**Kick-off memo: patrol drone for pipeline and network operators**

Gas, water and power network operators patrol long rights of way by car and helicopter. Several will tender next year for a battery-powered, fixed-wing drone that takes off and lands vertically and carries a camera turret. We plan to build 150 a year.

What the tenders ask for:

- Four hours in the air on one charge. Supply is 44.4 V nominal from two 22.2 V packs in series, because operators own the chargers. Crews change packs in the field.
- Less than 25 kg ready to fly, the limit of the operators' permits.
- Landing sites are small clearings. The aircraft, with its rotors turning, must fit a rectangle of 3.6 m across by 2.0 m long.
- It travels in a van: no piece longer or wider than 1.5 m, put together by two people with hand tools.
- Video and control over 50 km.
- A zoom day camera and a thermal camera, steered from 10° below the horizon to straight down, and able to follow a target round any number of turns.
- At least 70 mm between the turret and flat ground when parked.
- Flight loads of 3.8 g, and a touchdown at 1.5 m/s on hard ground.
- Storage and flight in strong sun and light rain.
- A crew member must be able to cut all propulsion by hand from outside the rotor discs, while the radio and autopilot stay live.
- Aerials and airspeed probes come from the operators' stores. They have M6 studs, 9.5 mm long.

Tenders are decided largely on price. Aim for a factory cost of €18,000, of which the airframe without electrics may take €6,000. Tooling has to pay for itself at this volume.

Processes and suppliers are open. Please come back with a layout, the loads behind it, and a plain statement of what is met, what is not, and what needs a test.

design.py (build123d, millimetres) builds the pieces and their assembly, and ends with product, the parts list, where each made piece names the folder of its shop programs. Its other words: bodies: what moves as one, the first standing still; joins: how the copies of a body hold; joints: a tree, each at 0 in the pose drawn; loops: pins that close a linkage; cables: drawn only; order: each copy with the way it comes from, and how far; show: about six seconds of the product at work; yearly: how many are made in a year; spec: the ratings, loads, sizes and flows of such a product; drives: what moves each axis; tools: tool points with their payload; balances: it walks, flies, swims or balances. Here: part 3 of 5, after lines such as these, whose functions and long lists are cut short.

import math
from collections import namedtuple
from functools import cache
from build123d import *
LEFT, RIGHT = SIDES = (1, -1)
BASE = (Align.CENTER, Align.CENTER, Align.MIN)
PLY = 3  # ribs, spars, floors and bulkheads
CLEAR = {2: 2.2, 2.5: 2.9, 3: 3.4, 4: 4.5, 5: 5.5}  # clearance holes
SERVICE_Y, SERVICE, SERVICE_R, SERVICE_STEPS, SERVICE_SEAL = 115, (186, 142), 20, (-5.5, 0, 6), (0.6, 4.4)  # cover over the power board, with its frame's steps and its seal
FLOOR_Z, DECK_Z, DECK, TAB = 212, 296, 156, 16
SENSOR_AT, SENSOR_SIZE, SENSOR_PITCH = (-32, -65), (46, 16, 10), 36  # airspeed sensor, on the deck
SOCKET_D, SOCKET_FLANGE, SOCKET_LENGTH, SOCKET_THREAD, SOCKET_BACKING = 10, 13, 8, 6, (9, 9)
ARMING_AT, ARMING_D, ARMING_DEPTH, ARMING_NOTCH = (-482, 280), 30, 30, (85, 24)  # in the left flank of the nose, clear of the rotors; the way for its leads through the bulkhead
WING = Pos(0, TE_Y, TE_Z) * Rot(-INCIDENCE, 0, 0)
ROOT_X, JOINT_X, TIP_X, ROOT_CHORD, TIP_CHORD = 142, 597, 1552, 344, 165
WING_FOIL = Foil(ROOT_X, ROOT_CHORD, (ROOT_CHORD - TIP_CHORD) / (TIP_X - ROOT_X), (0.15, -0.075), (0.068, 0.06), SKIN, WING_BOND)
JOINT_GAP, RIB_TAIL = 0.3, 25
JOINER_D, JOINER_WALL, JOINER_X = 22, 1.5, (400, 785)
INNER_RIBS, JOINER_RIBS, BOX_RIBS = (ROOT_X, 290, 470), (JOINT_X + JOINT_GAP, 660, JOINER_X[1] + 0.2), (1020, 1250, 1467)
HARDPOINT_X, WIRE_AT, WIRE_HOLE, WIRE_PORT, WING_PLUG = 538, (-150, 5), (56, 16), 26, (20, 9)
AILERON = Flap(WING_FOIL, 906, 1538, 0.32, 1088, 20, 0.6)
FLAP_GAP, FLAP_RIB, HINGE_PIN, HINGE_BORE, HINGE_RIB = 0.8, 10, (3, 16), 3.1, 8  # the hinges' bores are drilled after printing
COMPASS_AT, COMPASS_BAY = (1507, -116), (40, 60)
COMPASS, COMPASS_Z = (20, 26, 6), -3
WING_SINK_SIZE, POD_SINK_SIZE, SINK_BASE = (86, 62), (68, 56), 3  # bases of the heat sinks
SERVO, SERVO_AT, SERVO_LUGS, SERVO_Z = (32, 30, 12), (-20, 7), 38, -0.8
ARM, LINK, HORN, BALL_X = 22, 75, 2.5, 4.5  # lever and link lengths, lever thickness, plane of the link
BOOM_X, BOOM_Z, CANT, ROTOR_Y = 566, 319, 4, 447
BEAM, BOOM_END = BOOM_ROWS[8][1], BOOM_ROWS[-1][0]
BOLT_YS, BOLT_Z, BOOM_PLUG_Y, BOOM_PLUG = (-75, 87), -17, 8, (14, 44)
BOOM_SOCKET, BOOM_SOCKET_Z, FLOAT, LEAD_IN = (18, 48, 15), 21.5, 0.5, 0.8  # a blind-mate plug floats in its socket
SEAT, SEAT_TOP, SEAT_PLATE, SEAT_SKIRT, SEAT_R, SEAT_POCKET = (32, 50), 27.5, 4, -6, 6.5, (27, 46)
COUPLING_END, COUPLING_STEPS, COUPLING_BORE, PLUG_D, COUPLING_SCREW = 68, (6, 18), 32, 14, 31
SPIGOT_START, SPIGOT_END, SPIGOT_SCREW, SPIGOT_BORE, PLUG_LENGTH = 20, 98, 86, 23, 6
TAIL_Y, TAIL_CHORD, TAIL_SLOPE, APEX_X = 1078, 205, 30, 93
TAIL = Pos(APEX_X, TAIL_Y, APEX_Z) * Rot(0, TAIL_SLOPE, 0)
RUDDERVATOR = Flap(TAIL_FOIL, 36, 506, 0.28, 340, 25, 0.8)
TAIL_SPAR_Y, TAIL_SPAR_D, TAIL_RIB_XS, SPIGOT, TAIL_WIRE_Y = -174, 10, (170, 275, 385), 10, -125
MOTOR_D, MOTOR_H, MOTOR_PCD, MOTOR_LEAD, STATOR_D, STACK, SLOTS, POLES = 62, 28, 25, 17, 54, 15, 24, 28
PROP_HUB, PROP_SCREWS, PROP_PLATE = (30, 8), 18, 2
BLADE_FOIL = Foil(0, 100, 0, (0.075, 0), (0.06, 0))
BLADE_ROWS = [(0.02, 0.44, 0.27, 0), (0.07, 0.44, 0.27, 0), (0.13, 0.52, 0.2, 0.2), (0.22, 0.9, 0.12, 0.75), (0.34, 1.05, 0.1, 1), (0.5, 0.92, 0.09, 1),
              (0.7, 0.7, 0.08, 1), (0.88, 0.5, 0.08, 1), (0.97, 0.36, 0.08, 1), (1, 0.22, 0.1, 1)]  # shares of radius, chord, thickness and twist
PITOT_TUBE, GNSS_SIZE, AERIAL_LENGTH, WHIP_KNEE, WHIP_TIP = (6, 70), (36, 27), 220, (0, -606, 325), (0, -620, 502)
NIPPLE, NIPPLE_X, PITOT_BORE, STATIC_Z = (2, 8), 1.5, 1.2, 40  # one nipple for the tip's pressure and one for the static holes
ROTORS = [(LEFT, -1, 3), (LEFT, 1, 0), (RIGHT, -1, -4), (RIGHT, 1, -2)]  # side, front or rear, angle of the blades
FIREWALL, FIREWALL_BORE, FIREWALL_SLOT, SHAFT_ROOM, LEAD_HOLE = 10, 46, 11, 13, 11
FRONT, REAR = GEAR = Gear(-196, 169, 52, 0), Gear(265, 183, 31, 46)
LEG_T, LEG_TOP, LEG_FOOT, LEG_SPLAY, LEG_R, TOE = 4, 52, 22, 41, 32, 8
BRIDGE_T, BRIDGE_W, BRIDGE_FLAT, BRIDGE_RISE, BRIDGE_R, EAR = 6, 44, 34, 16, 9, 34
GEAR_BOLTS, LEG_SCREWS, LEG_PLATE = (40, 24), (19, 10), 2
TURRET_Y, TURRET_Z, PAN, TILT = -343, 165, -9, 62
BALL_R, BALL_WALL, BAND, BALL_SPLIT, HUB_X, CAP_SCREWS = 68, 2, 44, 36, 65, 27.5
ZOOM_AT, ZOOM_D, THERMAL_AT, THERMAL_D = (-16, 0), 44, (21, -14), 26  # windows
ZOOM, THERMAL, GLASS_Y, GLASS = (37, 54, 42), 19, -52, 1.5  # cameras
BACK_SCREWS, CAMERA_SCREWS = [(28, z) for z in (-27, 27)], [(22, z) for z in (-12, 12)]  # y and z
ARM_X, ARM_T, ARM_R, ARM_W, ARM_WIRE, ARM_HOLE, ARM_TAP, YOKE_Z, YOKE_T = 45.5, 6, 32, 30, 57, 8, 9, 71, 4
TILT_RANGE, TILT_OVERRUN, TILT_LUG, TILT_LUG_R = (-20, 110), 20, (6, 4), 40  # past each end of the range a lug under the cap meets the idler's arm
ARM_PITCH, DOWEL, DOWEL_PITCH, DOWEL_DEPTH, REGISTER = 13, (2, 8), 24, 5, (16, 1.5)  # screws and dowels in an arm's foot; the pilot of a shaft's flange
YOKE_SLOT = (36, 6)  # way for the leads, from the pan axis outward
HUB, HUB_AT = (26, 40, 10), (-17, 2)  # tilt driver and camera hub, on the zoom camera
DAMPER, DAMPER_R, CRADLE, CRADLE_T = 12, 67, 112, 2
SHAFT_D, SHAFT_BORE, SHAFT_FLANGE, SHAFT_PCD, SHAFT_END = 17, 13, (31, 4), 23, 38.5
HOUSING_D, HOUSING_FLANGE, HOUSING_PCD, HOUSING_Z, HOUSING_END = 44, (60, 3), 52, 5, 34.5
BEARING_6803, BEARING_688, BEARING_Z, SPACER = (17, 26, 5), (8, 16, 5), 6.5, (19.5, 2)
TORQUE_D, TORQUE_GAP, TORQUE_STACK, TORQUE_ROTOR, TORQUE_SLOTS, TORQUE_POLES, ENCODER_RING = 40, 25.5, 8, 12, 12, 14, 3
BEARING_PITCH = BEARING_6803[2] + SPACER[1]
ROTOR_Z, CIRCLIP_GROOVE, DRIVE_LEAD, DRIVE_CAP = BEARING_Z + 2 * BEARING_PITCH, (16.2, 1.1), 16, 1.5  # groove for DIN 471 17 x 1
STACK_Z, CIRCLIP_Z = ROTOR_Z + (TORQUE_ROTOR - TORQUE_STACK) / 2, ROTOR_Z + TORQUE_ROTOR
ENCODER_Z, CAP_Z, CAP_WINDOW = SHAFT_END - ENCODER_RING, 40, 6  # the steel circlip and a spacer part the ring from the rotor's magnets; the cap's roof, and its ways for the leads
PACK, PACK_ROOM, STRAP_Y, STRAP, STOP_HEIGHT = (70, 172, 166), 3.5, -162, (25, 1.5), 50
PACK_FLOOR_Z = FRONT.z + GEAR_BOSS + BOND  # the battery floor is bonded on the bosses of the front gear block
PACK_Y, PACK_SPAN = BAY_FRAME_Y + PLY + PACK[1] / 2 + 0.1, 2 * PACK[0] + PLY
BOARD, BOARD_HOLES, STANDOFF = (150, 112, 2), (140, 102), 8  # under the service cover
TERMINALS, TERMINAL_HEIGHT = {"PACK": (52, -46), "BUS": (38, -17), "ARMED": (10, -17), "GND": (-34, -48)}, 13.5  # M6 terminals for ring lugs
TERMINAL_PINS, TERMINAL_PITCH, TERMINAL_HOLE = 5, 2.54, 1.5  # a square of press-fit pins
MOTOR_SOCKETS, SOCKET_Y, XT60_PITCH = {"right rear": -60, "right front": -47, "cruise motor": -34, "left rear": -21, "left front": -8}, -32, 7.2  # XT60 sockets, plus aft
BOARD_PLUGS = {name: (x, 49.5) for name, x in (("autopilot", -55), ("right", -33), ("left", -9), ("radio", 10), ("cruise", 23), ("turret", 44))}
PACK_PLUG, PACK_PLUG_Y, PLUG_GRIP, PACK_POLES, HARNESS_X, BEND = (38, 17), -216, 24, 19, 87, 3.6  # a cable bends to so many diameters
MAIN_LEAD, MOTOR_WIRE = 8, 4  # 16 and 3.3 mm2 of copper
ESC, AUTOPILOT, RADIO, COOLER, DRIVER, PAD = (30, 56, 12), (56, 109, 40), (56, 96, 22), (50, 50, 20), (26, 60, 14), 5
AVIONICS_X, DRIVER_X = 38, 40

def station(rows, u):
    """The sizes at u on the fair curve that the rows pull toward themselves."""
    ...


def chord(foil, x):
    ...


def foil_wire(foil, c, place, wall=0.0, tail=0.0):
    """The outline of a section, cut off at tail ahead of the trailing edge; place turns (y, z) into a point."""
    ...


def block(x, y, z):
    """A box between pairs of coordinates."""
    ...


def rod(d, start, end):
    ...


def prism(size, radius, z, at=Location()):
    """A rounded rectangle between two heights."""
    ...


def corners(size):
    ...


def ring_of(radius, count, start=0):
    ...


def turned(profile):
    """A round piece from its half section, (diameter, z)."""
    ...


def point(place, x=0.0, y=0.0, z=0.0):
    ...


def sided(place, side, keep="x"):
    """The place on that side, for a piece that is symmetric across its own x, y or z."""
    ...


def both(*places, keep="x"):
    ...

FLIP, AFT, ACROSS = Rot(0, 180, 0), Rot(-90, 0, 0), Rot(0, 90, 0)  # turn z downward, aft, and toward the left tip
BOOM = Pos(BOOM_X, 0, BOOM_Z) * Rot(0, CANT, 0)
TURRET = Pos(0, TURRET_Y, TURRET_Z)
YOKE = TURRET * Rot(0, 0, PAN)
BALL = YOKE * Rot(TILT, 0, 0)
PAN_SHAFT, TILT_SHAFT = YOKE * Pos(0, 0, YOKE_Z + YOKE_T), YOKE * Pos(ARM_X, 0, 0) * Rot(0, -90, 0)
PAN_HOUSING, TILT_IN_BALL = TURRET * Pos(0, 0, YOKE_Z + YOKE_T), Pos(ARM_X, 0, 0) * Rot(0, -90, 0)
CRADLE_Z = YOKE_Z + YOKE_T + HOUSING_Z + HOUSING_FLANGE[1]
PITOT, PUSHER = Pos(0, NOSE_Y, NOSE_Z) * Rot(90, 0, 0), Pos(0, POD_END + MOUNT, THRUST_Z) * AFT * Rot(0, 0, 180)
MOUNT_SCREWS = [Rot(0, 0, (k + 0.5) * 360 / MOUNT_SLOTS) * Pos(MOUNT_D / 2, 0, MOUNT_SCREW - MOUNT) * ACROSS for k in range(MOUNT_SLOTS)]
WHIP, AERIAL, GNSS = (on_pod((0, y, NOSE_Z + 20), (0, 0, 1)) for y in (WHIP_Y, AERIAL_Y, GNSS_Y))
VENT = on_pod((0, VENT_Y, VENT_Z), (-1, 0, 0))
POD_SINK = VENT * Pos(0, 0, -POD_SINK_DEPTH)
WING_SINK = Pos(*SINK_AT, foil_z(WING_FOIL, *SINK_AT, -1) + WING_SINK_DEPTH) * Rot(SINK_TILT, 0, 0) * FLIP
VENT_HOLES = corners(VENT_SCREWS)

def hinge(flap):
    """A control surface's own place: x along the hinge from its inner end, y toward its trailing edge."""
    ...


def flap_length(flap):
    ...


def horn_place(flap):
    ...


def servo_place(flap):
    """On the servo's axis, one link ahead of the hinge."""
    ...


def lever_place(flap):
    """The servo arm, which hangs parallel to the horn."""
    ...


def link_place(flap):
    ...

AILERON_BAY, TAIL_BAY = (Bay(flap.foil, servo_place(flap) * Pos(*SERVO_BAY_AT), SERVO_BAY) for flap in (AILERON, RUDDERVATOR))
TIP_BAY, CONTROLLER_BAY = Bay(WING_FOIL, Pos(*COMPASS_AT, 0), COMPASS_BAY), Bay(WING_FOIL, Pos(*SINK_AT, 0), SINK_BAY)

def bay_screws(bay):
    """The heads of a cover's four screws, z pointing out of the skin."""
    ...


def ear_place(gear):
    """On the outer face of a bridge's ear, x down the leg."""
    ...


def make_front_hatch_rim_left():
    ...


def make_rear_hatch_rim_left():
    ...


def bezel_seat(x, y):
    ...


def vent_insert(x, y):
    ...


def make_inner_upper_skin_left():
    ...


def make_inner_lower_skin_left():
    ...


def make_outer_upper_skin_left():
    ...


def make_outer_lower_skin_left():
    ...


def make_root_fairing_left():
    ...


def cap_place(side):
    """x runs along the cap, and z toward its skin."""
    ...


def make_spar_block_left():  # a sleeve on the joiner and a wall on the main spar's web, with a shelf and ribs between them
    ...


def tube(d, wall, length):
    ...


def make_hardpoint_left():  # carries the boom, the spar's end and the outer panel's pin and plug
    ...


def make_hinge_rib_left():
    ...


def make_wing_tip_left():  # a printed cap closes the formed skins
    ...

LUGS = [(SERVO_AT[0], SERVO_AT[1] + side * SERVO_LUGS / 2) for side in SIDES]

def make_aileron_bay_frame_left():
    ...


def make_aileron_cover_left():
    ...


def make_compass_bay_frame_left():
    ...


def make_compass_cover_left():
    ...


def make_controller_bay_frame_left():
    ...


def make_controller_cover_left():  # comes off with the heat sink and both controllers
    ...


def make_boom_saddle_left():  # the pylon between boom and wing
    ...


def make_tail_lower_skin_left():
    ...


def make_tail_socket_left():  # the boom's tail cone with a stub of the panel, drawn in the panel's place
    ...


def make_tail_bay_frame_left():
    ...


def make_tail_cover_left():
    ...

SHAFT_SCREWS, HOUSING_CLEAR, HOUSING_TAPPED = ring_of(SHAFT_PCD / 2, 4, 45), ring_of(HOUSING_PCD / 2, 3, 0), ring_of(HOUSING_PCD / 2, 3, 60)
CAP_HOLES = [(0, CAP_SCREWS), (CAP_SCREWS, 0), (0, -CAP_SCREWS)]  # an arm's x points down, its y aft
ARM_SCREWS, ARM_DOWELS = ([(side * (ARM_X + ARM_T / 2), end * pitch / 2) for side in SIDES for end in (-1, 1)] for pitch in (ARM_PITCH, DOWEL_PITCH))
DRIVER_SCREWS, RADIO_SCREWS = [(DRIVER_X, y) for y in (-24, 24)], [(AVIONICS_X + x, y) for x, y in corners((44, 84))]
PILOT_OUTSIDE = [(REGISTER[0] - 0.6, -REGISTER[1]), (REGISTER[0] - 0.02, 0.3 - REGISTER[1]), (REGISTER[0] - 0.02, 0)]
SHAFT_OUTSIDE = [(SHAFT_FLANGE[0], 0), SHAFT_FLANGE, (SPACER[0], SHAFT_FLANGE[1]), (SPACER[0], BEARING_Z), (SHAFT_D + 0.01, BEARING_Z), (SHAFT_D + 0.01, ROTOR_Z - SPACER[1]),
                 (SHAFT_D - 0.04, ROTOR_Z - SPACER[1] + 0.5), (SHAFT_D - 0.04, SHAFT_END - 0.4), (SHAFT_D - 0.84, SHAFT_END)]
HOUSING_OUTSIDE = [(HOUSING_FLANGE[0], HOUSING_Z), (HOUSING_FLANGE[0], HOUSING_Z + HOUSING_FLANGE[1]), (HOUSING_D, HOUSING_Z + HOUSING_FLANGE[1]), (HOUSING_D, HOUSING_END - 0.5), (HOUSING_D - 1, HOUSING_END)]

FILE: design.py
HOUSING_INSIDE = [(23.5, HOUSING_Z), (23.5, BEARING_Z), (BEARING_6803[1] + 0.03, BEARING_Z), (BEARING_6803[1] + 0.03, ROTOR_Z - 3), (BEARING_6803[1] + 0.8, ROTOR_Z - 2.6), (TORQUE_D - 2, ROTOR_Z - 2.6),
                  (TORQUE_D - 2, STACK_Z), (TORQUE_D + 0.05, STACK_Z), (TORQUE_D + 0.05, HOUSING_END - 0.4), (TORQUE_D + 0.85, HOUSING_END)]
IDLER_OUTSIDE = [(SHAFT_FLANGE[0], 0), SHAFT_FLANGE, (10.4, SHAFT_FLANGE[1]), (10.4, SHAFT_FLANGE[1] + 0.5), (BEARING_688[0] + 0.008, SHAFT_FLANGE[1] + 0.5), (BEARING_688[0] + 0.008, 9.5), (BEARING_688[0] - 0.8, 9.9)]


def make_drive_shaft():
    with BuildPart() as shaft:
        add(turned([*PILOT_OUTSIDE, *SHAFT_OUTSIDE, (SHAFT_BORE, SHAFT_END), (SHAFT_BORE, -REGISTER[1])]))
        add(Pos(0, 0, CIRCLIP_Z) * tube(SHAFT_D + 1, (SHAFT_D + 1 - CIRCLIP_GROOVE[0]) / 2, CIRCLIP_GROOVE[1]), mode=Mode.SUBTRACT)
        with Locations(SHAFT_SCREWS):
            Cylinder(1.5, SHAFT_FLANGE[1], align=BASE, mode=Mode.SUBTRACT)
    return shaft.part


def make_drive_housing():
    with BuildPart() as housing:
        add(turned(HOUSING_OUTSIDE + HOUSING_INSIDE[::-1]))
        for holes, d in ((HOUSING_CLEAR, CLEAR[3]), (HOUSING_TAPPED, 3)):
            with Locations([(*at, HOUSING_Z) for at in holes]):
                Cylinder(d / 2, HOUSING_FLANGE[1], align=BASE, mode=Mode.SUBTRACT)
    return housing.part


def make_drive_spacer():
    return tube(SPACER[0], (SPACER[0] - SHAFT_D - 0.1) / 2, SPACER[1])


def make_drive_cap():  # the leads of motor and encoder leave by its side, toward x, and those from the shaft by the slot in its roof
    spigot, inside, top = TORQUE_D - 0.2, TORQUE_D - 2.2, CAP_Z + DRIVE_CAP
    with BuildPart() as cap:
        add(turned([(SHAFT_BORE + 0.2, top), (HOUSING_D - 0.6, top), (HOUSING_D - 0.6, HOUSING_END), (spigot, HOUSING_END), (spigot, HOUSING_END - 2), (inside, HOUSING_END - 2), (inside, CAP_Z), (SHAFT_BORE + 0.2, CAP_Z)]))
        add(block(READER[0], (-inside / 2 - 0.5, READER[1][1]), (SHAFT_END, CAP_Z)))
        add(block((0, HOUSING_D), (-CAP_WINDOW / 2, CAP_WINDOW / 2), (CAP_Z - 0.4, top)), mode=Mode.SUBTRACT)
        for side in SIDES:
            add(block((CAP_WINDOW, HOUSING_D), [side * DRIVE_LEAD + dy * CAP_WINDOW / 2 for dy in SIDES], (ENCODER_Z, CAP_Z)), mode=Mode.SUBTRACT)
    return cap.part


def make_idler_pin():
    with BuildPart() as pin:
        add(turned([(0, -REGISTER[1]), *PILOT_OUTSIDE, *IDLER_OUTSIDE, (0, IDLER_OUTSIDE[-1][1])]))
        with Locations(SHAFT_SCREWS):
            Cylinder(1.5, SHAFT_FLANGE[1], align=BASE, mode=Mode.SUBTRACT)
    return pin.part


def make_yoke_arm():
    with BuildPart() as arm:
        with BuildSketch():
            Circle(ARM_R)
            Rectangle(YOKE_Z, ARM_W, align=(Align.MAX, Align.CENTER))
            fillet(vertices().filter_by_position(Axis.X, -ARM_R, -ARM_R / 2), 8)
            with Locations(SHAFT_SCREWS):
                Circle(CLEAR[3] / 2, mode=Mode.SUBTRACT)
            with Locations(CAP_HOLES):
                Circle(1.25, mode=Mode.SUBTRACT)
            Circle(REGISTER[0] / 2, mode=Mode.SUBTRACT)
            with Locations((-ARM_WIRE, 0)):
                Circle(ARM_HOLE / 2, mode=Mode.SUBTRACT)
        extrude(amount=ARM_T)
        for holes, d, depth in ((ARM_SCREWS, 3, ARM_TAP), (ARM_DOWELS, DOWEL[0], DOWEL_DEPTH + 1.5)):
            add([rod(d, (-YOKE_Z, y, ARM_T / 2), (depth - YOKE_Z, y, ARM_T / 2)) for _, y in holes[:2]], mode=Mode.SUBTRACT)
    return arm.part


def make_yoke_plate():
    with BuildPart() as plate:
        with BuildSketch():
            RectangleRounded(2 * (ARM_X + ARM_T), ARM_W + 4, 4)
            Circle(REGISTER[0] / 2, mode=Mode.SUBTRACT)
            with Locations(ARM_DOWELS):
                Circle(DOWEL[0] / 2 + 0.01, mode=Mode.SUBTRACT)
            SlotCenterPoint((YOKE_SLOT[0] / 2, 0), (YOKE_SLOT[0], 0), YOKE_SLOT[1], mode=Mode.SUBTRACT)
            with Locations(SHAFT_SCREWS + ARM_SCREWS):
                Circle(CLEAR[3] / 2, mode=Mode.SUBTRACT)
        extrude(amount=YOKE_T)
    return plate.part


CAP_SEAT = ARM_X + ARM_T + 2.5


def make_yoke_cap():  # z points out along the tilt axis, x down
    with BuildPart() as cap:
        add(Solid.make_sphere(BALL_R) & block((-70, 70), (-70, 70), (BAND + 0.6, HUB_X)))
        add(Solid.make_sphere(BALL_R - 1.6) & block((-70, 70), (-70, 70), (BAND, HUB_X - 2.2)), mode=Mode.SUBTRACT)
        add([rod(8, (*at, ARM_X + ARM_T), (*at, 63)) & Solid.make_sphere(BALL_R - 0.8) for at in CAP_HOLES])
        with Locations([(*at, CAP_SEAT) for at in CAP_HOLES]):
            Cylinder(2.6, 15, align=BASE, mode=Mode.SUBTRACT)
            Cylinder(CLEAR[2.5] / 2, 6, mode=Mode.SUBTRACT)
        add(block((-70, -ARM_R), (-ARM_W / 2 - 0.4, ARM_W / 2 + 0.4), (BAND, ARM_X + ARM_T + 0.3)), mode=Mode.SUBTRACT)
        add(rod(6, (-70, 0, ARM_X + ARM_T + 2), (-20, 0, ARM_X + ARM_T + 2)), mode=Mode.SUBTRACT)
        add(turned([(0, HUB_X - 0.7), (35, HUB_X - 0.7), (37, HUB_X), (0, HUB_X)]), mode=Mode.SUBTRACT)
        with Locations((0, 0, HUB_X - 0.7)):
            Cylinder(8, 0.5, align=BASE)
    return cap.part


# Both seats are bored after printing. The idler's outer ring is bonded last, in the yoke, and so cures in line with the drive
IDLER_X, IDLER_SEAT = -ARM_X + IDLER_OUTSIDE[3][1], BEARING_688[1] + 0.1
DRIVE_X, DRIVE_SEAT = ARM_X - HOUSING_Z - HOUSING_FLANGE[1], HOUSING_D + 0.06


def ball_band():
    with BuildPart() as band:
        add(Solid.make_sphere(BALL_R, Plane.YZ) & block((-BAND, BAND), (-70, 70), (-70, 70)))
        add(Solid.make_sphere(BALL_R - BALL_WALL, Plane.YZ) & block((2.5 - BAND, BAND - 2.5), (-70, 70), (-70, 70)), mode=Mode.SUBTRACT)
    return band.part


def along_x(d, x0, x1, y=0.0, z=0.0):
    return rod(d, (x0, y, z), (x1, y, z))


def sight_line(at, d, y0, y1):
    return rod(d, (at[0], y0, at[1]), (at[0], y1, at[1]))


def countersink(place, depth):
    return place * turned([(0, 1), (6.8, 1), (6.8, 0.04), (CLEAR[3], -1.66), (CLEAR[3], -depth), (0, -depth)])


def side_screw(side, y, z):
    return Pos(side * (BAND - 0.1), y, z) * Rot(0, side * 90, 0)


def make_ball_shell():
    beyond = TILT_OVERRUN + math.degrees(math.asin((ARM_W + TILT_LUG[0]) / 2 / TILT_LUG_R))
    with BuildPart() as shell:
        add(ball_band())
        split(bisect_by=Plane.XZ.offset(-BALL_SPLIT))
        add(along_x(HOUSING_FLANGE[0] + 5, DRIVE_X - 5.5, BAND - 1))
        add(along_x(SHAFT_FLANGE[0] + 5, 1 - BAND, ZOOM_AT[0] - ZOOM[0] / 2 - 0.2))
        add([along_x(9, 1 - BAND, ZOOM_AT[0] - ZOOM[0] / 2, *at) for at in CAMERA_SCREWS])
        for angle in (TILT_RANGE[0] - beyond, TILT_RANGE[1] + beyond):  # end stops: without power the ball cannot wind up its leads
            add(Rot(-angle, 0, 0) * along_x(TILT_LUG[0], -BAND - TILT_LUG[1], 1 - BAND, 0, TILT_LUG_R))
        add([along_x(HOUSING_FLANGE[0] + 1, DRIVE_X, BAND), along_x(DRIVE_SEAT, 20, BAND)], mode=Mode.SUBTRACT)
        add([rod(4, point(TILT_IN_BALL, *at), point(TILT_IN_BALL, *at, 16)) for at in HOUSING_CLEAR], mode=Mode.SUBTRACT)
        for d, x in ((SHAFT_FLANGE[0] + 1, IDLER_X), (IDLER_SEAT, IDLER_X + BEARING_688[2]), (13, -30)):
            add(along_x(d, -BAND, x), mode=Mode.SUBTRACT)
        add([sight_line(ZOOM_AT, ZOOM_D + 0.2, -70, -40), sight_line(THERMAL_AT, THERMAL_D + 0.2, -70, -40)], mode=Mode.SUBTRACT)
        add([countersink(side_screw(side, *at), 3) for side in SIDES for at in BACK_SCREWS], mode=Mode.SUBTRACT)
        add([countersink(side_screw(RIGHT, *at), 10) for at in CAMERA_SCREWS], mode=Mode.SUBTRACT)
        for angle in (30, 150):
            add(Rot(angle, 0, 0) * turned([(30, BALL_R - 2.4), (33, BALL_R - 2.8), (33, BALL_R), (30, BALL_R)]), mode=Mode.SUBTRACT)
    return shell.part


def make_ball_back():
    with BuildPart() as back:
        add(ball_band())
        split(bisect_by=Plane.XZ.offset(-BALL_SPLIT - 0.1), keep=Keep.BOTTOM)
        for side in SIDES:
            for y, z in BACK_SCREWS:
                add(block((side * (BAND - 2.6), side * (BAND - 8)), (y - 4, BALL_SPLIT + 3), (z - 4, z + 4)))
                add(block((side * (BAND - 1), side * (BAND - 8)), (BALL_SPLIT + 0.1, BALL_SPLIT + 3), (z - 4, z + 4)))
                add(along_x(4, side * (BAND - 2.6), side * (BAND - 8), y, z), mode=Mode.SUBTRACT)
    return back.part


def window_bezel(at, d, back):
    """The black lining of a window; the glass is bonded against its step from behind."""
    with BuildPart() as bezel:
        add(sight_line(at, d, -70, back))
        add(Solid.make_sphere(BALL_R + 0.3, Plane.YZ), mode=Mode.INTERSECT)
        add([sight_line(at, d - 8, -70, back), sight_line(at, d - 5, GLASS_Y, back)], mode=Mode.SUBTRACT)
    return bezel.part


def make_zoom_bezel():
    return window_bezel(ZOOM_AT, ZOOM_D, GLASS_Y + 6)


def make_thermal_bezel():
    return window_bezel(THERMAL_AT, THERMAL_D, GLASS_Y + 10)


def socket_pins(name):
    """Plus and minus of a controller's socket on the board."""
    return [(MOTOR_SOCKETS[name], SOCKET_Y + pole * XT60_PITCH / 2) for pole in SIDES]


def make_power_board():
    with BuildPart() as board:
        Box(*BOARD, align=BASE)
        with Locations(corners(BOARD_HOLES)):
            Hole(1.6)
        with Locations([at for name in MOTOR_SOCKETS for at in socket_pins(name)]):
            Hole(2.25)
        with Locations(*TERMINALS.values()), GridLocations(TERMINAL_PITCH, TERMINAL_PITCH, TERMINAL_PINS, TERMINAL_PINS):
            Hole(TERMINAL_HOLE / 2)
    return board.part


# ---------------------------------------------------------------- the right side's own pieces

def make_front_hatch_rim_right():
    return mirror(make_front_hatch_rim_left(), Plane.YZ)


def make_rear_hatch_rim_right():
    return mirror(make_rear_hatch_rim_left(), Plane.YZ)


def make_inner_upper_skin_right():
    return mirror(make_inner_upper_skin_left(), Plane.YZ)


def make_inner_lower_skin_right():
    return mirror(make_inner_lower_skin_left(), Plane.YZ)


def make_outer_upper_skin_right():
    return mirror(make_outer_upper_skin_left(), Plane.YZ)


def make_outer_lower_skin_right():
    return mirror(make_outer_lower_skin_left(), Plane.YZ)


def make_root_fairing_right():
    return mirror(make_root_fairing_left(), Plane.YZ)


def make_hardpoint_right():
    return mirror(make_hardpoint_left(), Plane.YZ)


def make_spar_block_right():
    return mirror(make_spar_block_left(), Plane.YZ)


def make_hinge_rib_right():
    return mirror(make_hinge_rib_left(), Plane.YZ)


def make_wing_tip_right():
    return mirror(make_wing_tip_left(), Plane.YZ)


def make_controller_bay_frame_right():
    return mirror(make_controller_bay_frame_left(), Plane.YZ)


def make_controller_cover_right():
    return mirror(make_controller_cover_left(), Plane.YZ)


def make_aileron_bay_frame_right():
    return mirror(make_aileron_bay_frame_left(), Plane.YZ)


def make_aileron_cover_right():
    return mirror(make_aileron_cover_left(), Plane.YZ)


def make_compass_bay_frame_right():
    return mirror(make_compass_bay_frame_left(), Plane.YZ)


def make_compass_cover_right():
    return mirror(make_compass_cover_left(), Plane.YZ)


def make_boom_saddle_right():
    return mirror(make_boom_saddle_left(), Plane.YZ)


def make_tail_lower_skin_right():
    return mirror(make_tail_lower_skin_left(), Plane.YZ)


def make_tail_socket_right():
    return mirror(make_tail_socket_left(), Plane.YZ)


def make_tail_bay_frame_right():
    return mirror(make_tail_bay_frame_left(), Plane.YZ)


def make_tail_cover_right():
    return mirror(make_tail_cover_left(), Plane.YZ)


# ---------------------------------------------------------------- bought parts

HEADS = {"cap": {2.5: (4.5, 2.5, 2), 3: (5.5, 3, 2.5), 4: (7, 4, 3)}, "button": {3: (5.7, 1.65, 2), 4: (7.6, 2.2, 2.5), 5: (9.5, 2.75, 3)}}  # across, high, key


def screw(kind, d, length):
    """ISO 4762 "cap", ISO 7380 "button" or ISO 10642 "flat"."""
    across, high, key = HEADS[kind][d] if kind in HEADS else (6.7, 0, 2)
    head = {"cap": [(d, 0), (across, 0), (across, high - 0.3), (across - 0.6, high)],
            "button": [(d, 0), (across, 0), (across, 0.25 * high), (0.8 * across, 0.75 * high), (0.52 * across, high)],
            "flat": [(d, -1.86), (across, 0)]}[kind]
    with BuildPart() as part:
        add(turned([(0, -length), (d, -length), *head, (0, high)]))
        with BuildSketch(Plane.XY.offset(high)):
            RegularPolygon(key / 2, 6, major_radius=False)
        extrude(amount=-0.4 * d, mode=Mode.SUBTRACT)
    return part.part


def insert(d, length):
    return turned([(d, 0), (d + 1, 0), (d + 1, -length), (d, -length)])


def hexagon(across, d, length):
    with BuildPart() as part:
        with BuildSketch():
            RegularPolygon(across / 2, 6, major_radius=False)
            if d:
                Circle(d / 2, mode=Mode.SUBTRACT)
        extrude(amount=length)
    return part.part


LEG_GRIP = LEG_PLATE + LEG_T + BRIDGE_T


def make_thumb_screw():
    with BuildPart() as part:
        add(turned([(0, -LEG_GRIP), (4, -LEG_GRIP), (4, 0), (8, 0), (8, 3), (10, 4), (10, 12.5), (9, 13), (0, 13)]))
        with PolarLocations(5.2, 14):
            Cylinder(0.6, 14, align=BASE, mode=Mode.SUBTRACT)
    return part.part


def make_tapping_screw():
    return turned([(0, -6.5), (2.2, -6.5), (2.2, 0), (4.2, 0), (4.2, 1.2), (2.8, 1.83), (0, 1.83)])


def bearing_ring(size, outer):
    bore, across, width = size
    seat, step = (across, -0.6) if outer else (bore, 0.6)
    race = bore + 0.32 * (across - bore) + 0.06 * outer
    return turned([(race, 0), (seat + step, 0), (seat, 0.3), (seat, width - 0.3), (seat + step, width), (race, width)])


def unit(size, radius, holes=(), depth=5):
    """A boxed unit on its base, with M3 holes in it."""
    with BuildPart() as part:
        add(prism(size[:2], radius, (0, size[2])))
        chamfer(part.faces().sort_by(Axis.Z)[-1].edges(), radius / 3)
        for at in holes:
            add(rod(3, (*at, 0), (*at, depth)), mode=Mode.SUBTRACT)
    return part.part


def tapped(d, holes, z):
    return [{"male": False, "d": d, "pitch": PITCH[d], "from": [*at, z[0]], "to": [*at, z[1]]} for at in holes]


PITCH = {2: 0.4, 2.5: 0.45, 3: 0.5, 4: 0.7, 5: 0.8, 6: 1}
MOTOR_SCREWS, PROP_HOLES = ring_of(MOTOR_PCD / 2, 4, 45), [(0, side * PROP_SCREWS / 2) for side in SIDES]
MOTOR_BEARINGS, MOTOR_SHOULDER, MOTOR_HUB, MOTOR_BOSS, PILOT = (2, 15), 14, 20, 6, 6  # the shoulder between the bearings takes the thrust
STATOR_BORE, STATOR_YOKE, STATOR_SLEEVE, TOOTH, TOOTH_TIP, SLOT_MOUTH = 30, 34, 1, 3, 1, 1.8  # the stator sits on a sleeve of the base, against its boss
COIL_R, COIL_LENGTH, COIL_WIDTH, COIL_TAPER, COIL_RING = 17.5, 8, 4.4, 6, (37, 2, 1.5)  # five turns on each tooth; the leads join the ring under them
AIR_GAP, MAGNET, MAGNET_GAP, MAGNET_OVERHANG = 0.3, 1.8, 1.4, 0.5
MOTOR_STACK_Z, MOTOR_LEAD_Z, BELL_BORE = MOTOR_BOSS, MOTOR_BOSS - COIL_RING[2], STATOR_D + 2 * (AIR_GAP + MAGNET)


def make_motor_base():
    low, high, top = MOTOR_BEARINGS[0] + BEARING_688[2], MOTOR_BEARINGS[1], MOTOR_BEARINGS[1] + BEARING_688[2]
    with BuildPart() as base:
        add(turned([(BEARING_688[1], 0), (MOTOR_D - 5, 0), (MOTOR_D - 1, 2), (MOTOR_D - 1, 4.4), (MOTOR_D - 4, 4.4), (MOTOR_D - 6, 1.8), (32, 1.8), (32, MOTOR_BOSS),
                    (MOTOR_HUB, MOTOR_BOSS), (MOTOR_HUB, top), (BEARING_688[1], top), (BEARING_688[1], high), (MOTOR_SHOULDER, high), (MOTOR_SHOULDER, low), (BEARING_688[1], low)]))
        with Locations(MOTOR_SCREWS):
            Hole(2)
        add(Pos(0, 0, MOTOR_BOSS) * tube(STATOR_BORE, STATOR_SLEEVE, top - MOTOR_BOSS))
        with Locations((0, -MOTOR_LEAD)):
            Cylinder(LEAD_HOLE / 2, MOTOR_BOSS, align=BASE, mode=Mode.SUBTRACT)
    return base.part


def make_motor_stator():
    with BuildPart() as stator:
        with BuildSketch(Plane.XY.offset(MOTOR_STACK_Z)):
            Circle(STATOR_D / 2)
            Circle(STATOR_D / 2 - TOOTH_TIP, mode=Mode.SUBTRACT)
            with PolarLocations(STATOR_D / 2, SLOTS, 180 / SLOTS):
                Rectangle(5, SLOT_MOUTH, mode=Mode.SUBTRACT)
            with PolarLocations(STATOR_BORE / 2, SLOTS):
                Rectangle((STATOR_D - STATOR_BORE - TOOTH_TIP) / 2, TOOTH, align=(Align.MIN, Align.CENTER))
            Circle(STATOR_YOKE / 2)
            Circle(STATOR_BORE / 2, mode=Mode.SUBTRACT)
        extrude(amount=STACK)
    return stator.part


def make_motor_coils():
    with BuildPart() as coils:
        for angle in range(0, 360, 360 // SLOTS):
            root = Rot(0, 0, angle) * Plane.YZ.offset(COIL_R).location * Pos(0, MOTOR_STACK_Z + STACK / 2)
            with BuildSketch(root):
                RectangleRounded(COIL_WIDTH, STACK + 2, 1.5)
            extrude(amount=COIL_LENGTH, taper=-COIL_TAPER)
            with BuildSketch(root):
                Rectangle(TOOTH, STACK)
            extrude(amount=COIL_LENGTH, mode=Mode.SUBTRACT)
        add(Pos(0, 0, MOTOR_LEAD_Z) * tube(*COIL_RING))
    return coils.part


def make_motor_bell():
    with BuildPart() as bell:
        add(turned([(BELL_BORE, 5), (MOTOR_D, 5), (MOTOR_D, MOTOR_H - 5), (MOTOR_D - 5, MOTOR_H - 2), (PROP_HUB[0], MOTOR_H - 2), (PROP_HUB[0], MOTOR_H), (BEARING_688[0], MOTOR_H),
                    (BEARING_688[0], MOTOR_H - 7), (25, MOTOR_H - 7), (27, MOTOR_H - 4), (MOTOR_D - 7, MOTOR_H - 4), (BELL_BORE, MOTOR_H - 6)]))
        with Locations(PROP_HOLES):
            Hole(1.5)
        with BuildSketch(Plane.XY.offset(MOTOR_H - 5)):
            with PolarLocations(21.5, 6):
                RectangleRounded(9, 15, 3.5)
        extrude(amount=5, mode=Mode.SUBTRACT)
    return bell.part


def make_motor_magnets():
    with BuildPart() as magnets:
        add(Pos(0, 0, MOTOR_STACK_Z - MAGNET_OVERHANG) * tube(BELL_BORE, MAGNET, STACK + 2 * MAGNET_OVERHANG))
        with Locations((0, 0, MOTOR_STACK_Z)), PolarLocations(STATOR_D / 2, POLES):
            Box(8, MAGNET_GAP, STACK + 2, align=BASE, mode=Mode.SUBTRACT)
    return magnets.part


def make_motor_shaft():
    d, low, top = BEARING_688[0], MOTOR_BEARINGS[0], MOTOR_BEARINGS[1] + BEARING_688[2]
    return turned([(0, 0.5), (10.4, 0.5), (10.4, low), (d, low), (d, top), (10.4, top), (10.4, MOTOR_H - 7), (d, MOTOR_H - 7), (d, MOTOR_H), (PILOT, MOTOR_H), (PILOT, MOTOR_H + 4), (0, MOTOR_H + 4)])


def propeller(size, hand):
    """Two blades along x; hand 1 pulls upward when it turns anticlockwise."""
    diameter, pitch, width = size
    sections = []
    for k in range(2 * len(BLADE_ROWS) - 1):
        radius, share, thickness, twist = station(BLADE_ROWS, k / 2)
        r, c = radius * diameter / 2, share * width
        place = Pos(r, 0, PROP_HUB[1] / 2) * Rot(hand * twist * min(math.degrees(math.atan2(pitch, 2 * math.pi * r)), 30), 0, 0)
        sections.append(foil_wire(BLADE_FOIL, 100, lambda y, z: point(place, 0, -hand * (y + 50) * c / 100, z * thickness * c / 10)))
    with BuildPart() as prop:
        add(Solid.make_loft(sections))
        add(Rot(0, 0, 180) * prop.part)
        Cylinder(PROP_HUB[0] / 2, PROP_HUB[1], align=BASE)
        Hole(PILOT / 2 + 0.03)
        with Locations(PROP_HOLES):
            Hole(1.6)
    return prop.part


def make_propeller_plate():
    with BuildPart() as plate:
        Cylinder(PROP_HUB[0] / 2 - 2, PROP_PLATE, align=BASE)
        with Locations(PROP_HOLES):
            Hole(1.6)
    return plate.part


def make_servo_case():
    with BuildPart() as case:
        add(prism(SERVO[:2], 1.5, (-SERVO[2] / 2, SERVO[2] / 2), Pos(*SERVO_AT)))
        add(prism((8, SERVO_LUGS + 6), 2.5, (-1, 1), Pos(*SERVO_AT)))
        with Locations(LUGS):
            Hole(1.2)
        add(along_x(5.06, -12, 0), mode=Mode.SUBTRACT)
    return case.part


def make_servo_output():  # its shaft and arm
    with BuildPart() as output:
        with BuildSketch(Plane.YZ):
            Circle(4)
            with Locations((0, -ARM)):
                Circle(3)
            make_hull()
            with Locations((0, -ARM)):
                Circle(CLEAR[2] / 2, mode=Mode.SUBTRACT)
        extrude(amount=HORN / 2, both=True)
        add(along_x(5, -11.9, 0))
    return output.part


def make_ball_stud():  # from the ball's centre
    with BuildPart() as stud:
        Sphere(2.4)
        add([rod(3.4, (0, 0, 0), (0, 0, HORN / 2 - BALL_X)), rod(2, (0, 0, 0), (0, 0, -BALL_X - 3.5))])
    return stud.part


def make_pushrod():
    with BuildPart() as link:
        add(rod(2, (0, 4, 0), (0, LINK - 4, 0)))
        for y, inward in ((0, 1), (LINK, -1)):
            add([along_x(7.5, -1.2, 1.2, y), rod(3.6, (0, y + inward * 3, 0), (0, y + inward * 17, 0))])
            with Locations((0, y, 0)):
                Sphere(2.43, mode=Mode.SUBTRACT)
    return link.part


def socket(size, depth, nose):
    """A keyed socket; its mouth lies on z = 0."""
    with BuildPart() as part:
        add(prism(size, 1, (0, depth)))
        add(prism([v - 4.4 for v in size], 1, (0, nose + 0.3)), mode=Mode.SUBTRACT)
        chamfer(part.faces().sort_by(Axis.Z)[0].inner_wires()[0].edges(), LEAD_IN)
    return part.part


def plug(size, length, mate, nose, gap=0.0, grip=-2 * FLOAT):
    with BuildPart() as part:
        add(prism(size, min(size) / 4.6, (-length, -gap)))
        add(prism([v - 4.4 + grip for v in mate], 1, (-gap - 1, nose)))
        chamfer(part.faces().sort_by(Axis.Z)[-1].edges(), LEAD_IN)
    return part.part


def make_tail_cable_socket():
    low, high = COUPLING_STEPS
    return turned([(0, low), (PLUG_D, low), (PLUG_D, high), (10, high), (10, low + 4), (0, low + 4)])


def make_tail_cable_plug():
    return turned([(0, COUPLING_STEPS[0] + 4.5), (9.9, COUPLING_STEPS[0] + 4.5), (9.9, SPIGOT_START), (PLUG_D, SPIGOT_START), (PLUG_D, SPIGOT_START + PLUG_LENGTH), (0, SPIGOT_START + PLUG_LENGTH)])

PACK_SOCKET = Pos(0, PACK_PLUG_Y - PACK_Y, PACK[2] + PACK_PLUG[1] / 2 + 1) * Rot(90, 0, 0)


def make_battery_pack():
    with BuildPart() as pack:
        Box(*PACK, align=BASE)
        fillet(pack.edges(), 3)
        add(PACK_SOCKET * socket(PACK_PLUG, 20, 10))
        add(block((-8, 8), (PACK_SOCKET.position.Y - 19, PACK_SOCKET.position.Y - 1), (PACK[2] - 1, PACK[2] + 1.5)))
    return pack.part


def make_battery_strap():
    with BuildPart() as strap:
        with BuildSketch(Plane.XZ):
            with Locations((0, (PLY + PACK[2]) / 2)):
                RectangleRounded(PACK_SPAN + 2 * STRAP[1], PLY + PACK[2] + 2 * STRAP[1], 2)
                Rectangle(PACK_SPAN, PLY + PACK[2], mode=Mode.SUBTRACT)
        extrude(amount=STRAP[0] / 2, both=True)
    return strap.part


STUD = [(0, -SOCKET_LENGTH), (SOCKET_THREAD, -SOCKET_LENGTH), (SOCKET_THREAD, 1.5)]  # the M6 foot of what stands in a skin socket
STUD_THREAD = [{"male": True, "d": SOCKET_THREAD, "pitch": 1, "from": [0, 0, 1.5], "to": [0, 0, -SOCKET_LENGTH]}]


def make_pitot_tube():
    (d, length), back, bend = PITOT_TUBE, -SOCKET_LENGTH - NIPPLE[1], STATIC_Z + 8
    with BuildPart() as probe:
        add(turned([*STUD, (9, 1.5), (9, 5), (d, 9), (d, length - 4), (2.5, length), (0, length)]))
        add([rod(NIPPLE[0], (side * NIPPLE_X, 0, back), (side * NIPPLE_X, 0, 0)) for side in SIDES])
        for x, z in ((0, (bend, length)), (NIPPLE_X, (back, bend + 1)), (-NIPPLE_X, (back, STATIC_Z + 1))):
            add(rod(PITOT_BORE, (x, 0, z[0]), (x, 0, z[1])), mode=Mode.SUBTRACT)
        add(block((0, NIPPLE_X), (-0.4, 0.4), (bend, bend + 1)), mode=Mode.SUBTRACT)
        add(rod(0.8, (-NIPPLE_X, -d, STATIC_Z), (-NIPPLE_X, d, STATIC_Z)), mode=Mode.SUBTRACT)
    return probe.part


def make_radio_cooler():
    side, _, height = COOLER
    with BuildPart() as cooler:
        Box(side, side, 2.5, align=BASE)
        with GridLocations(0, (side - 1) / 10, 1, 11):
            Box(side, 1, height / 2, align=BASE)
        with BuildSketch(Plane.XY.offset(height / 2)):
            RectangleRounded(side, side, 3)
            Circle(side / 2 - 1.5, mode=Mode.SUBTRACT)
            Circle(side / 4)
            with PolarLocations(0.35 * side, 7):
                Rectangle(side / 4, 1.2, rotation=30)
        extrude(amount=height / 2)
    return cooler.part


def make_gnss_antenna():
    d, height = GNSS_SIZE
    return turned([*STUD, (d - 2, 1.5), (d, 2.5), (d - 1, height - 2), (d - 5, height), (0, height)])


def make_link_aerial():
    return turned([*STUD, (9, 1.5), (9, 14), (4, 20), (4, AERIAL_LENGTH - 1), (3, AERIAL_LENGTH), (0, AERIAL_LENGTH)])


def make_whip_aerial():
    knee, tip = ((WHIP.inverse() * Pos(at)).position for at in (WHIP_KNEE, WHIP_TIP))
    length = (tip - knee).length
    with BuildPart() as whip:
        add(turned([*STUD, (12, 1.5), (12, 7), (0, 7)]))
        add(rod(10, (0, 0, 6), knee))
        with Locations(knee):
            Sphere(6)
        add(Plane(knee, z_dir=tip - knee).location * turned([(0, 0), (10, 0), (9, 0.55 * length), (5.5, 0.72 * length), (4, length), (0, length)]))
    return whip.part


ARMING_BORE = ARMING_D - 6


def make_arming_socket():
    return turned([(0, -ARMING_DEPTH), (ARMING_D, -ARMING_DEPTH), (ARMING_D, 0.1), (ARMING_D + 5, 0.1), (ARMING_D + 5, 1.6), (ARMING_BORE, 1.6), (ARMING_BORE, -16), (0, -16)])


def make_arming_plug():  # its ring takes a gloved finger
    with BuildPart() as part:
        add(turned([(0, -15.5), (ARMING_BORE - 1, -15.5), (ARMING_BORE + 0.02, -15), (ARMING_BORE + 0.02, 1.6), (ARMING_D, 1.6), (ARMING_D, 4), (0, 4)]))
        with BuildSketch(Plane.XZ):
            with Locations((0, 17)):
                Circle(15)
                Circle(11.5, mode=Mode.SUBTRACT)
        extrude(amount=2.5, both=True)
    return part.part


def make_damper():
    return turned([(0, 4.6), (3, 4.6), (3, 0), (DAMPER, 0), (DAMPER, 2), (DAMPER - 2, DAMPER / 2), (DAMPER, DAMPER - 2), (DAMPER, DAMPER), (3, DAMPER), (3, DAMPER - 4.6), (0, DAMPER - 4.6)])


def make_torque_stator():
    with BuildPart() as stack:
        add(tube(TORQUE_D, (TORQUE_D - TORQUE_GAP) / 2, TORQUE_STACK))
        with PolarLocations(TORQUE_GAP / 2, TORQUE_SLOTS):
            Box(2.4, 1.2, TORQUE_STACK, align=BASE, mode=Mode.SUBTRACT)
        with PolarLocations(DRIVE_LEAD, TORQUE_SLOTS):
            Box(4, 3.6, TORQUE_STACK, align=BASE, mode=Mode.SUBTRACT)
    return stack.part


WINDING = 3.6


def make_torque_winding():
    with BuildPart() as winding:
        add(Pos(0, 0, TORQUE_STACK) * tube(TORQUE_D - 3, (TORQUE_D - TORQUE_GAP) / 2 - 2.8, WINDING))
        chamfer(winding.edges().filter_by(GeomType.CIRCLE).group_by(Axis.Z)[-1], 1)
        mirror(about=Plane.XY.offset(TORQUE_STACK / 2))
        with PolarLocations(DRIVE_LEAD, TORQUE_SLOTS):
            Box(3.4, 3.4, TORQUE_STACK, align=BASE)
    return winding.part


def grommet(hole, wall, bore, across, lip):
    """In a wall that stands on z = 0."""
    half = [(bore, lip / 4), (bore + lip / 2, lip), (across - lip, lip), (across, lip / 2), (across, 0), (hole, 0)]
    return turned([*((d, -z) for d, z in half), *((d, wall + z) for d, z in half[::-1])])


def make_lead_bush():  # keeps a motor's leads off the edges of its seat
    return tube(LEAD_HOLE - 0.05, 0.45, SEAT_PLATE - 0.1)


def make_torque_rotor():
    with BuildPart() as rotor:
        add(tube(TORQUE_GAP - 0.8, (TORQUE_GAP - 0.8 - SHAFT_D) / 2, TORQUE_ROTOR))
        with PolarLocations(TORQUE_GAP / 2, TORQUE_POLES):
            Box(4.6, 0.5, TORQUE_ROTOR, align=BASE, mode=Mode.SUBTRACT)
    return rotor.part


def make_circlip():
    with BuildPart() as ring:
        with BuildSketch():
            with Locations((0, 0.45)):
                Circle(CIRCLIP_GROOVE[0] / 2 + 1.85)
            with Locations([(side * 3.35, -9.4) for side in SIDES]):
                Circle(2)
                Circle(0.85, mode=Mode.SUBTRACT)
            Circle(CIRCLIP_GROOVE[0] / 2, mode=Mode.SUBTRACT)
            Rectangle(3.3, 15, align=(Align.CENTER, Align.MAX), mode=Mode.SUBTRACT)
        extrude(amount=1)
    return ring.part


READER, SLIP_RING_Z = ((-4, 4), (-DRIVE_LEAD - 2.2, -12.4), (ENCODER_Z, SHAFT_END)), (16, 22, CAP_Z + DRIVE_CAP)


def make_encoder_reader():  # level with its ring, 0.4 off it
    return block(*READER)


def make_slip_ring_stator():
    _, low, top = SLIP_RING_Z
    return turned([(0, low + 6), (5.06, low + 6), (5.06, low), (12.4, low), (12.4, top), (22, top), (22, top + 1.5), (0, top + 1.5)])


def make_slip_ring_rotor():
    low, top, _ = SLIP_RING_Z
    return turned([(0, low), (SHAFT_BORE - 0.1, low), (SHAFT_BORE - 0.1, top - 1), (5, top - 1), (5, top + 5.9), (0, top + 5.9)])


ZOOM_Y = -22  # front of the block, behind its lens


def make_zoom_camera():
    left = ZOOM_AT[0] - ZOOM[0] / 2
    with BuildPart() as camera:
        add(block((left, left + ZOOM[0]), (ZOOM_Y, ZOOM_Y + ZOOM[1]), (-ZOOM[2] / 2, ZOOM[2] / 2)))
        add(sight_line(ZOOM_AT, ZOOM_D - 8, GLASS_Y + 3, ZOOM_Y))
        add(sight_line(ZOOM_AT, ZOOM_D - 13, GLASS_Y, GLASS_Y + 5), mode=Mode.SUBTRACT)
        add([along_x(3, left, left + 8, *at) for at in CAMERA_SCREWS], mode=Mode.SUBTRACT)
    return camera.part


def make_thermal_camera():
    with BuildPart() as camera:
        add(sight_line(THERMAL_AT, THERMAL_D - 5.2, GLASS_Y + 2, GLASS_Y + 10))
        with Locations((THERMAL_AT[0], GLASS_Y + 10 + THERMAL / 2, THERMAL_AT[1])):
            Box(THERMAL, THERMAL, THERMAL)
    return camera.part


def window_glass(at, d):
    return sight_line(at, d - 5.2, GLASS_Y, GLASS_Y + GLASS)


# ---------------------------------------------------------------- where the copies go; of a pair, the left one comes first

def each(piece, places):
    return [place * piece for place in places]


def within(places, *offsets):
    return [place * offset for place in places for offset in offsets]


def spots(points, z=0.0, turn=Location()):
    return [Pos(*at, z) * turn for at in points]


def across_pod(y):
    return Pos(0, y, 0) * Rot(90, 0, 0)


def ribs_at(panel, *xs):
    return [sided(panel * Plane.YZ.offset(x + PLY * (side == RIGHT)).location, side, "z") for side in SIDES for x in xs]


BOOMS, TAILS = both(BOOM), both(TAIL)
COUPLINGS = within(BOOMS, Pos(0, BOOM_END, 0) * AFT)
SEATS = [sided(BOOM, side) * Pos(0, end * ROTOR_Y, 0) * Rot(0, 0, 180 * (end > 0)) for side, end, _ in ROTORS]
SLEEVES = [boom * Pos(0, y, 0) * Rot(90 * end, 0, 0) * Pos(0, 0, -SEAT[1] / 2) for boom in BOOMS for y, end in ((-ROTOR_Y, 1), (ROTOR_Y, -1), (ROTOR_Y, 1))]
MOUNT_HEADS = within([PUSHER], *MOUNT_SCREWS)
MOTORS = [*within(SEATS, Pos(0, 0, SEAT_TOP)), PUSHER]
BELLS = [motor * Rot(0, 0, angle) for motor, angle in zip(MOTORS, [*(rotor[2] for rotor in ROTORS), 0])]
PROPS = within(BELLS, Pos(0, 0, MOTOR_H))
HANDS = [side * end for side, end, _ in ROTORS]
SINKS = [*both(WING * WING_SINK), POD_SINK]
ESCS = [*within(SINKS[:2], *(Pos(0, end * (ESC[0] + 1) / 2, -SINK_BASE) * FLIP for end in (-1, 1))), POD_SINK * Pos(0, 0, -SINK_BASE) * FLIP]
VENT_HEADS, VENT_INSERTS = ([VENT * Pos(*at, depth(*at)) for at in VENT_HOLES] for depth in (bezel_seat, vent_insert))
SPAR_CAPS = [sided(WING * cap_place(skin_), side, "y") for side in SIDES for skin_ in (-1, 1)]
BOLTS = within(BOOMS, *(Pos(0, y) for y in BOLT_YS))

SURFACES = [(panel, flap, side) for panel, flap in ((WING, AILERON), (TAIL, RUDDERVATOR)) for side in SIDES]
HINGES, SERVOS, LINKS = ([sided(panel * place(flap), side, "z") for panel, flap, side in SURFACES] for place in (hinge, servo_place, link_place))
HORNS = [sided(panel * horn_place(flap), side) for panel, flap, side in SURFACES]
LEVERS = [sided(panel * lever_place(flap), side, "y") for panel, flap, side in SURFACES]
STUDS = [sided(panel * place(flap) * Pos(BALL_X, 0, -ARM) * ACROSS, side) for panel, flap, side in SURFACES for place in (lever_place, horn_place)]
HINGE_PINS = [place * Pos(x - HINGE_PIN[1] / 2, 0, 0) * ACROSS for place, (_, flap, _) in zip(HINGES, SURFACES) for x in (0, flap_length(flap) / 2, flap_length(flap))]
SERVO_HEADS = [sided(panel * servo_place(flap) * Pos(*at, 1), side) for panel, flap, side in SURFACES for at in LUGS]
COVER_HEADS = [head for panel, bay in ((WING, AILERON_BAY), (TAIL, TAIL_BAY), (WING, TIP_BAY), (WING, CONTROLLER_BAY)) for head in both(*(panel * s for s in bay_screws(bay)))]
RUDDERVATOR_HALVES = within(HINGES[2:], Location(), Pos(flap_length(RUDDERVATOR), 0, 0) * FLIP)
RUDDERVATOR_RIBS = within(HINGES[2:], *(Pos(x, 0, 0) for x in (0, RUDDERVATOR.horn - RUDDERVATOR.start - FLAP_RIB / 2, flap_length(RUDDERVATOR) - FLAP_RIB)))
COMPASSES = both(WING * TIP_BAY.place * Pos(0, 0, COMPASS_Z))
WING_PLUGS = both(WING * Plane.YZ.offset(JOINT_X - JOINT_GAP).location * Pos(*WIRE_AT) * FLIP)
BOOM_PLUGS = within(BOOMS, Pos(0, BOOM_PLUG_Y, BOOM_SOCKET_Z))

BRIDGES = [Pos(0, gear.y, gear.z) for gear in GEAR]
EARS = [bridge * Rot(0, 0, angle) * ear_place(gear) for bridge, gear in zip(BRIDGES, GEAR) for angle in (0, 180)]
LEG_HEADS = [[ear * Pos(LEG_SCREWS[0], end * side * LEG_SCREWS[1], LEG_T + LEG_PLATE) for ear, side in zip(EARS, SIDES * 2)] for end in (-1, 1)]
PACKS = [Pos(side * (PACK[0] + PLY) / 2, PACK_Y, PACK_FLOOR_Z + PLY) for side in SIDES]
BOARD_PLACE = Pos(0, SERVICE_Y, FLOOR_Z + PLY + STANDOFF)
SENSOR_HOLES, DRIVER_HOLES, RADIO_HOLES = ([(x - at, y) for x, y in screws] for screws, at in (([(side * SENSOR_PITCH / 2, 0) for side in SIDES], 0), (DRIVER_SCREWS, DRIVER_X), (RADIO_SCREWS, AVIONICS_X)))
DECK_PLACE = Pos(0, TURRET_Y, DECK_Z)
SENSOR, COOLER_PLACE = DECK_PLACE * Pos(*SENSOR_AT, PLY), DECK_PLACE * Pos(AVIONICS_X, 0, PLY + RADIO[2])
CRADLE_PLACE = TURRET * Pos(0, 0, CRADLE_Z)

SHAFTS, HOUSINGS = [PAN_SHAFT, TILT_SHAFT], [PAN_HOUSING, BALL * TILT_IN_BALL]
BEARINGS = [Pos(0, 0, BEARING_Z + k * BEARING_PITCH) for k in range(2)]
CHEEKS = [YOKE * Rot(0, 0, angle) * ACROSS for angle in (0, 180)]  # z out along the tilt axis
IDLER = CHEEKS[1] * Pos(0, 0, ARM_X) * FLIP
IDLER_BEARING = Pos(IDLER_X, 0, 0) * ACROSS
BACK_HEADS = [BALL * side_screw(side, *at) for side in SIDES for at in BACK_SCREWS]
SPACERS = [*(bearing * Pos(0, 0, BEARING_6803[2]) for bearing in BEARINGS), Pos(0, 0, ENCODER_Z - SPACER[1])]
HUB_PLACE = BALL * Pos(*HUB_AT, ZOOM[2] / 2)
TILT_HEADS = within(HOUSINGS[1:], *spots(HOUSING_CLEAR, HOUSING_Z, FLIP))


# ---------------------------------------------------------------- harness

def cable(d, finish, corners, body="airframe", beyond=(), bend=BEND):
    """A cable that runs from corner to corner, with a bend at each; beyond are further corners, in the camera ball."""
    points, bodies = [Vector(p) for p in (*corners, *beyond)], [body] * len(corners) + ["ball"] * len(beyond)
    ways = [(b - a).normalized() for a, b in zip(points, points[1:])]
    stops = [(body, points[0], ways[0])]
    for on, corner, a, b in zip(bodies[1:], points[1:], ways, ways[1:]):
        run = max(bend * d * math.tan(math.radians(a.get_angle(b) / 2)), d)
        stops += [(on, corner - a * run, a), (on, corner + b * run, b)]
    return {"d": d, "finish": f"{finish} silicone", "through": [[on, numbers(p), numbers(w)] for on, p, w in (*stops, (bodies[-1], points[-1], ways[-1]))]}


def numbers(vector):
    return [round(v, 4) for v in vector]


def points_in(place, *points, side=LEFT):
    return [Vector(side * p.X, p.Y, p.Z) for p in (point(place, *p) for p in points)]


def from_board(at, height):
    return points_in(BOARD_PLACE, (*at, BOARD[2]), (*at, height))


def from_socket(place, depth):
    return points_in(place, (0, 0, -SOCKET_LENGTH), (0, 0, -depth))


WIRE_PITCH, LANE_X = MOTOR_WIRE + 0.2, 6.2  # leads lie side by side; in a boom they pass beside the crush sleeves
PHASES = [("black", -1, (0.5, -0.5)), ("yellow", 0, (0.5, 0.5)), ("blue", 1, (-0.5, 0.5))]  # a lead's colour, and its place in a row and in a bundle


def wing_harness(side):
    name, k = ("left", 0) if side == LEFT else ("right", 1)
    y0, z0 = WIRE_AT
    top, rib = JOINT_X - JOINT_GAP, INNER_RIBS[1] + PLY

    def wing(*points):
        return points_in(WING, *points, side=side)

    def through_root(dy, dz):
        return wing((96, y0 + dy, z0 + dz), (rib + 10, y0 + dy, z0 + dz))
    boom, tail, cables = BOOMS[k], (lambda *points: points_in(TAIL, *points, side=side)), []
    header = BOARD_PLUGS[name]
    for n, (end, which) in enumerate(((-1, "front"), (1, "rear"))):
        def esc(along, *points):
            return points_in(ESCS[n], *((along * x, y, z) for x, y, z in points), side=side)
        face = ESC[1] / 2
        for pad, colour, pole in zip(socket_pins(f"{name} {which}"), ("red", "black"), SIDES):
            cables += [cable(MOTOR_WIRE, colour, from_board(pad, 84 + 5 * end + 2.4 * pole) + through_root(5 * end + 2.4 * pole, -2.6) + esc(-1, (face + 16, 6 * pole, 6), (face, 6 * pole, 6)))]
        cables += [cable(2, "white", from_board((header[0] + 4 * end, header[1]), 110) + through_root(5 * end, 3) + esc(-1, (face + 16, 0, 9), (face, 0, 9)))]
        for colour, row, bundle in PHASES:
            across, (dx, dz), lead = row * WIRE_PITCH, [v * WIRE_PITCH for v in bundle], end * (ROTOR_Y + MOTOR_LEAD - bundle[1] * WIRE_PITCH)
            socket_face = points_in(BOOM_PLUGS[0], *((-BOOM_SOCKET[0] / 2 - x, 14 * end + across, 9) for x in (22, 0)), side=side)
            start, lane = BOOM_PLUG_Y + end * (10 + 1.5 * across), across - 2
            cables += [cable(MOTOR_WIRE, colour, esc(1, (face, across, 6), (face + 20, across, 6)) + socket_face),
                       cable(MOTOR_WIRE, colour, points_in(boom, (4, start, 13), (LANE_X, start + end * (13 - lane) / 2, lane), (LANE_X, end * 150, lane), (dx, end * 380, dz),
                                                           (dx, lead, dz), (dx, lead, SEAT_TOP + MOTOR_LEAD_Z)))]
    cables += [cable(4, "grey", from_board(header, 114) + through_root(0, 4) + wing((335, y0, 15), (420, y0, 15), (465, y0, 7))
                     + points_in(BOOM_PLUGS[0], (-BOOM_SOCKET[0] / 2 - 22, 0, 9), (-BOOM_SOCKET[0] / 2, 0, 9), side=side)),
               cable(4, "grey", points_in(BOOM_PLUGS[0], (BOOM_SOCKET[0] / 2, 4, 11), side=side) + wing((top - 10, y0, z0))),
               cable(4, "grey", points_in(boom, (-3, BOOM_PLUG_Y, 13), (-LANE_X, BOOM_PLUG_Y, -5), (-LANE_X, 150, -5), (-2.6, 380, -2.4), (-2.6, ROTOR_Y + 60, -2.4), (0, BOOM_END - 40, 0),
                                          (0, BOOM_END + COUPLING_STEPS[0], 0))),
               cable(4, "grey", points_in(boom, (0, BOOM_END + SPIGOT_START + PLUG_LENGTH, 0), (0, TAIL_Y + TAIL_WIRE_Y + 8, 0))
                     + points_in(TAIL * servo_place(RUDDERVATOR), (SERVO_AT[0] + SERVO[0] / 2, SERVO_AT[1] + 8, 0), side=side))]
    servo = points_in(WING * servo_place(AILERON), *((SERVO_AT[0] - SERVO[0] / 2 - dx, SERVO_AT[1] - 4, 3) for dx in (20, 0)), side=side)
    slots = [(x, -0.62 * chord(WING_FOIL, x), 0.03 * chord(WING_FOIL, x)) for x in BOX_RIBS]
    compass = [(COMPASS_AT[0] - COMPASS[0] / 2 - dx, COMPASS_AT[1], COMPASS_Z + 4.5) for dx in (16, 0)]
    return cables + [cable(4, "grey", wing((top + 8, y0 + 4, z0), (JOINER_X[1] + 20, y0 + 4, z0)) + servo),
                     cable(2, "white", wing((top + 8, y0 - 4, z0), (slots[0][0], y0 - 4, z0 + 2), (AILERON.horn - 40, y0 + 8, 11), (AILERON.horn + 20, y0 + 12, 11), *slots[1:], *compass))]
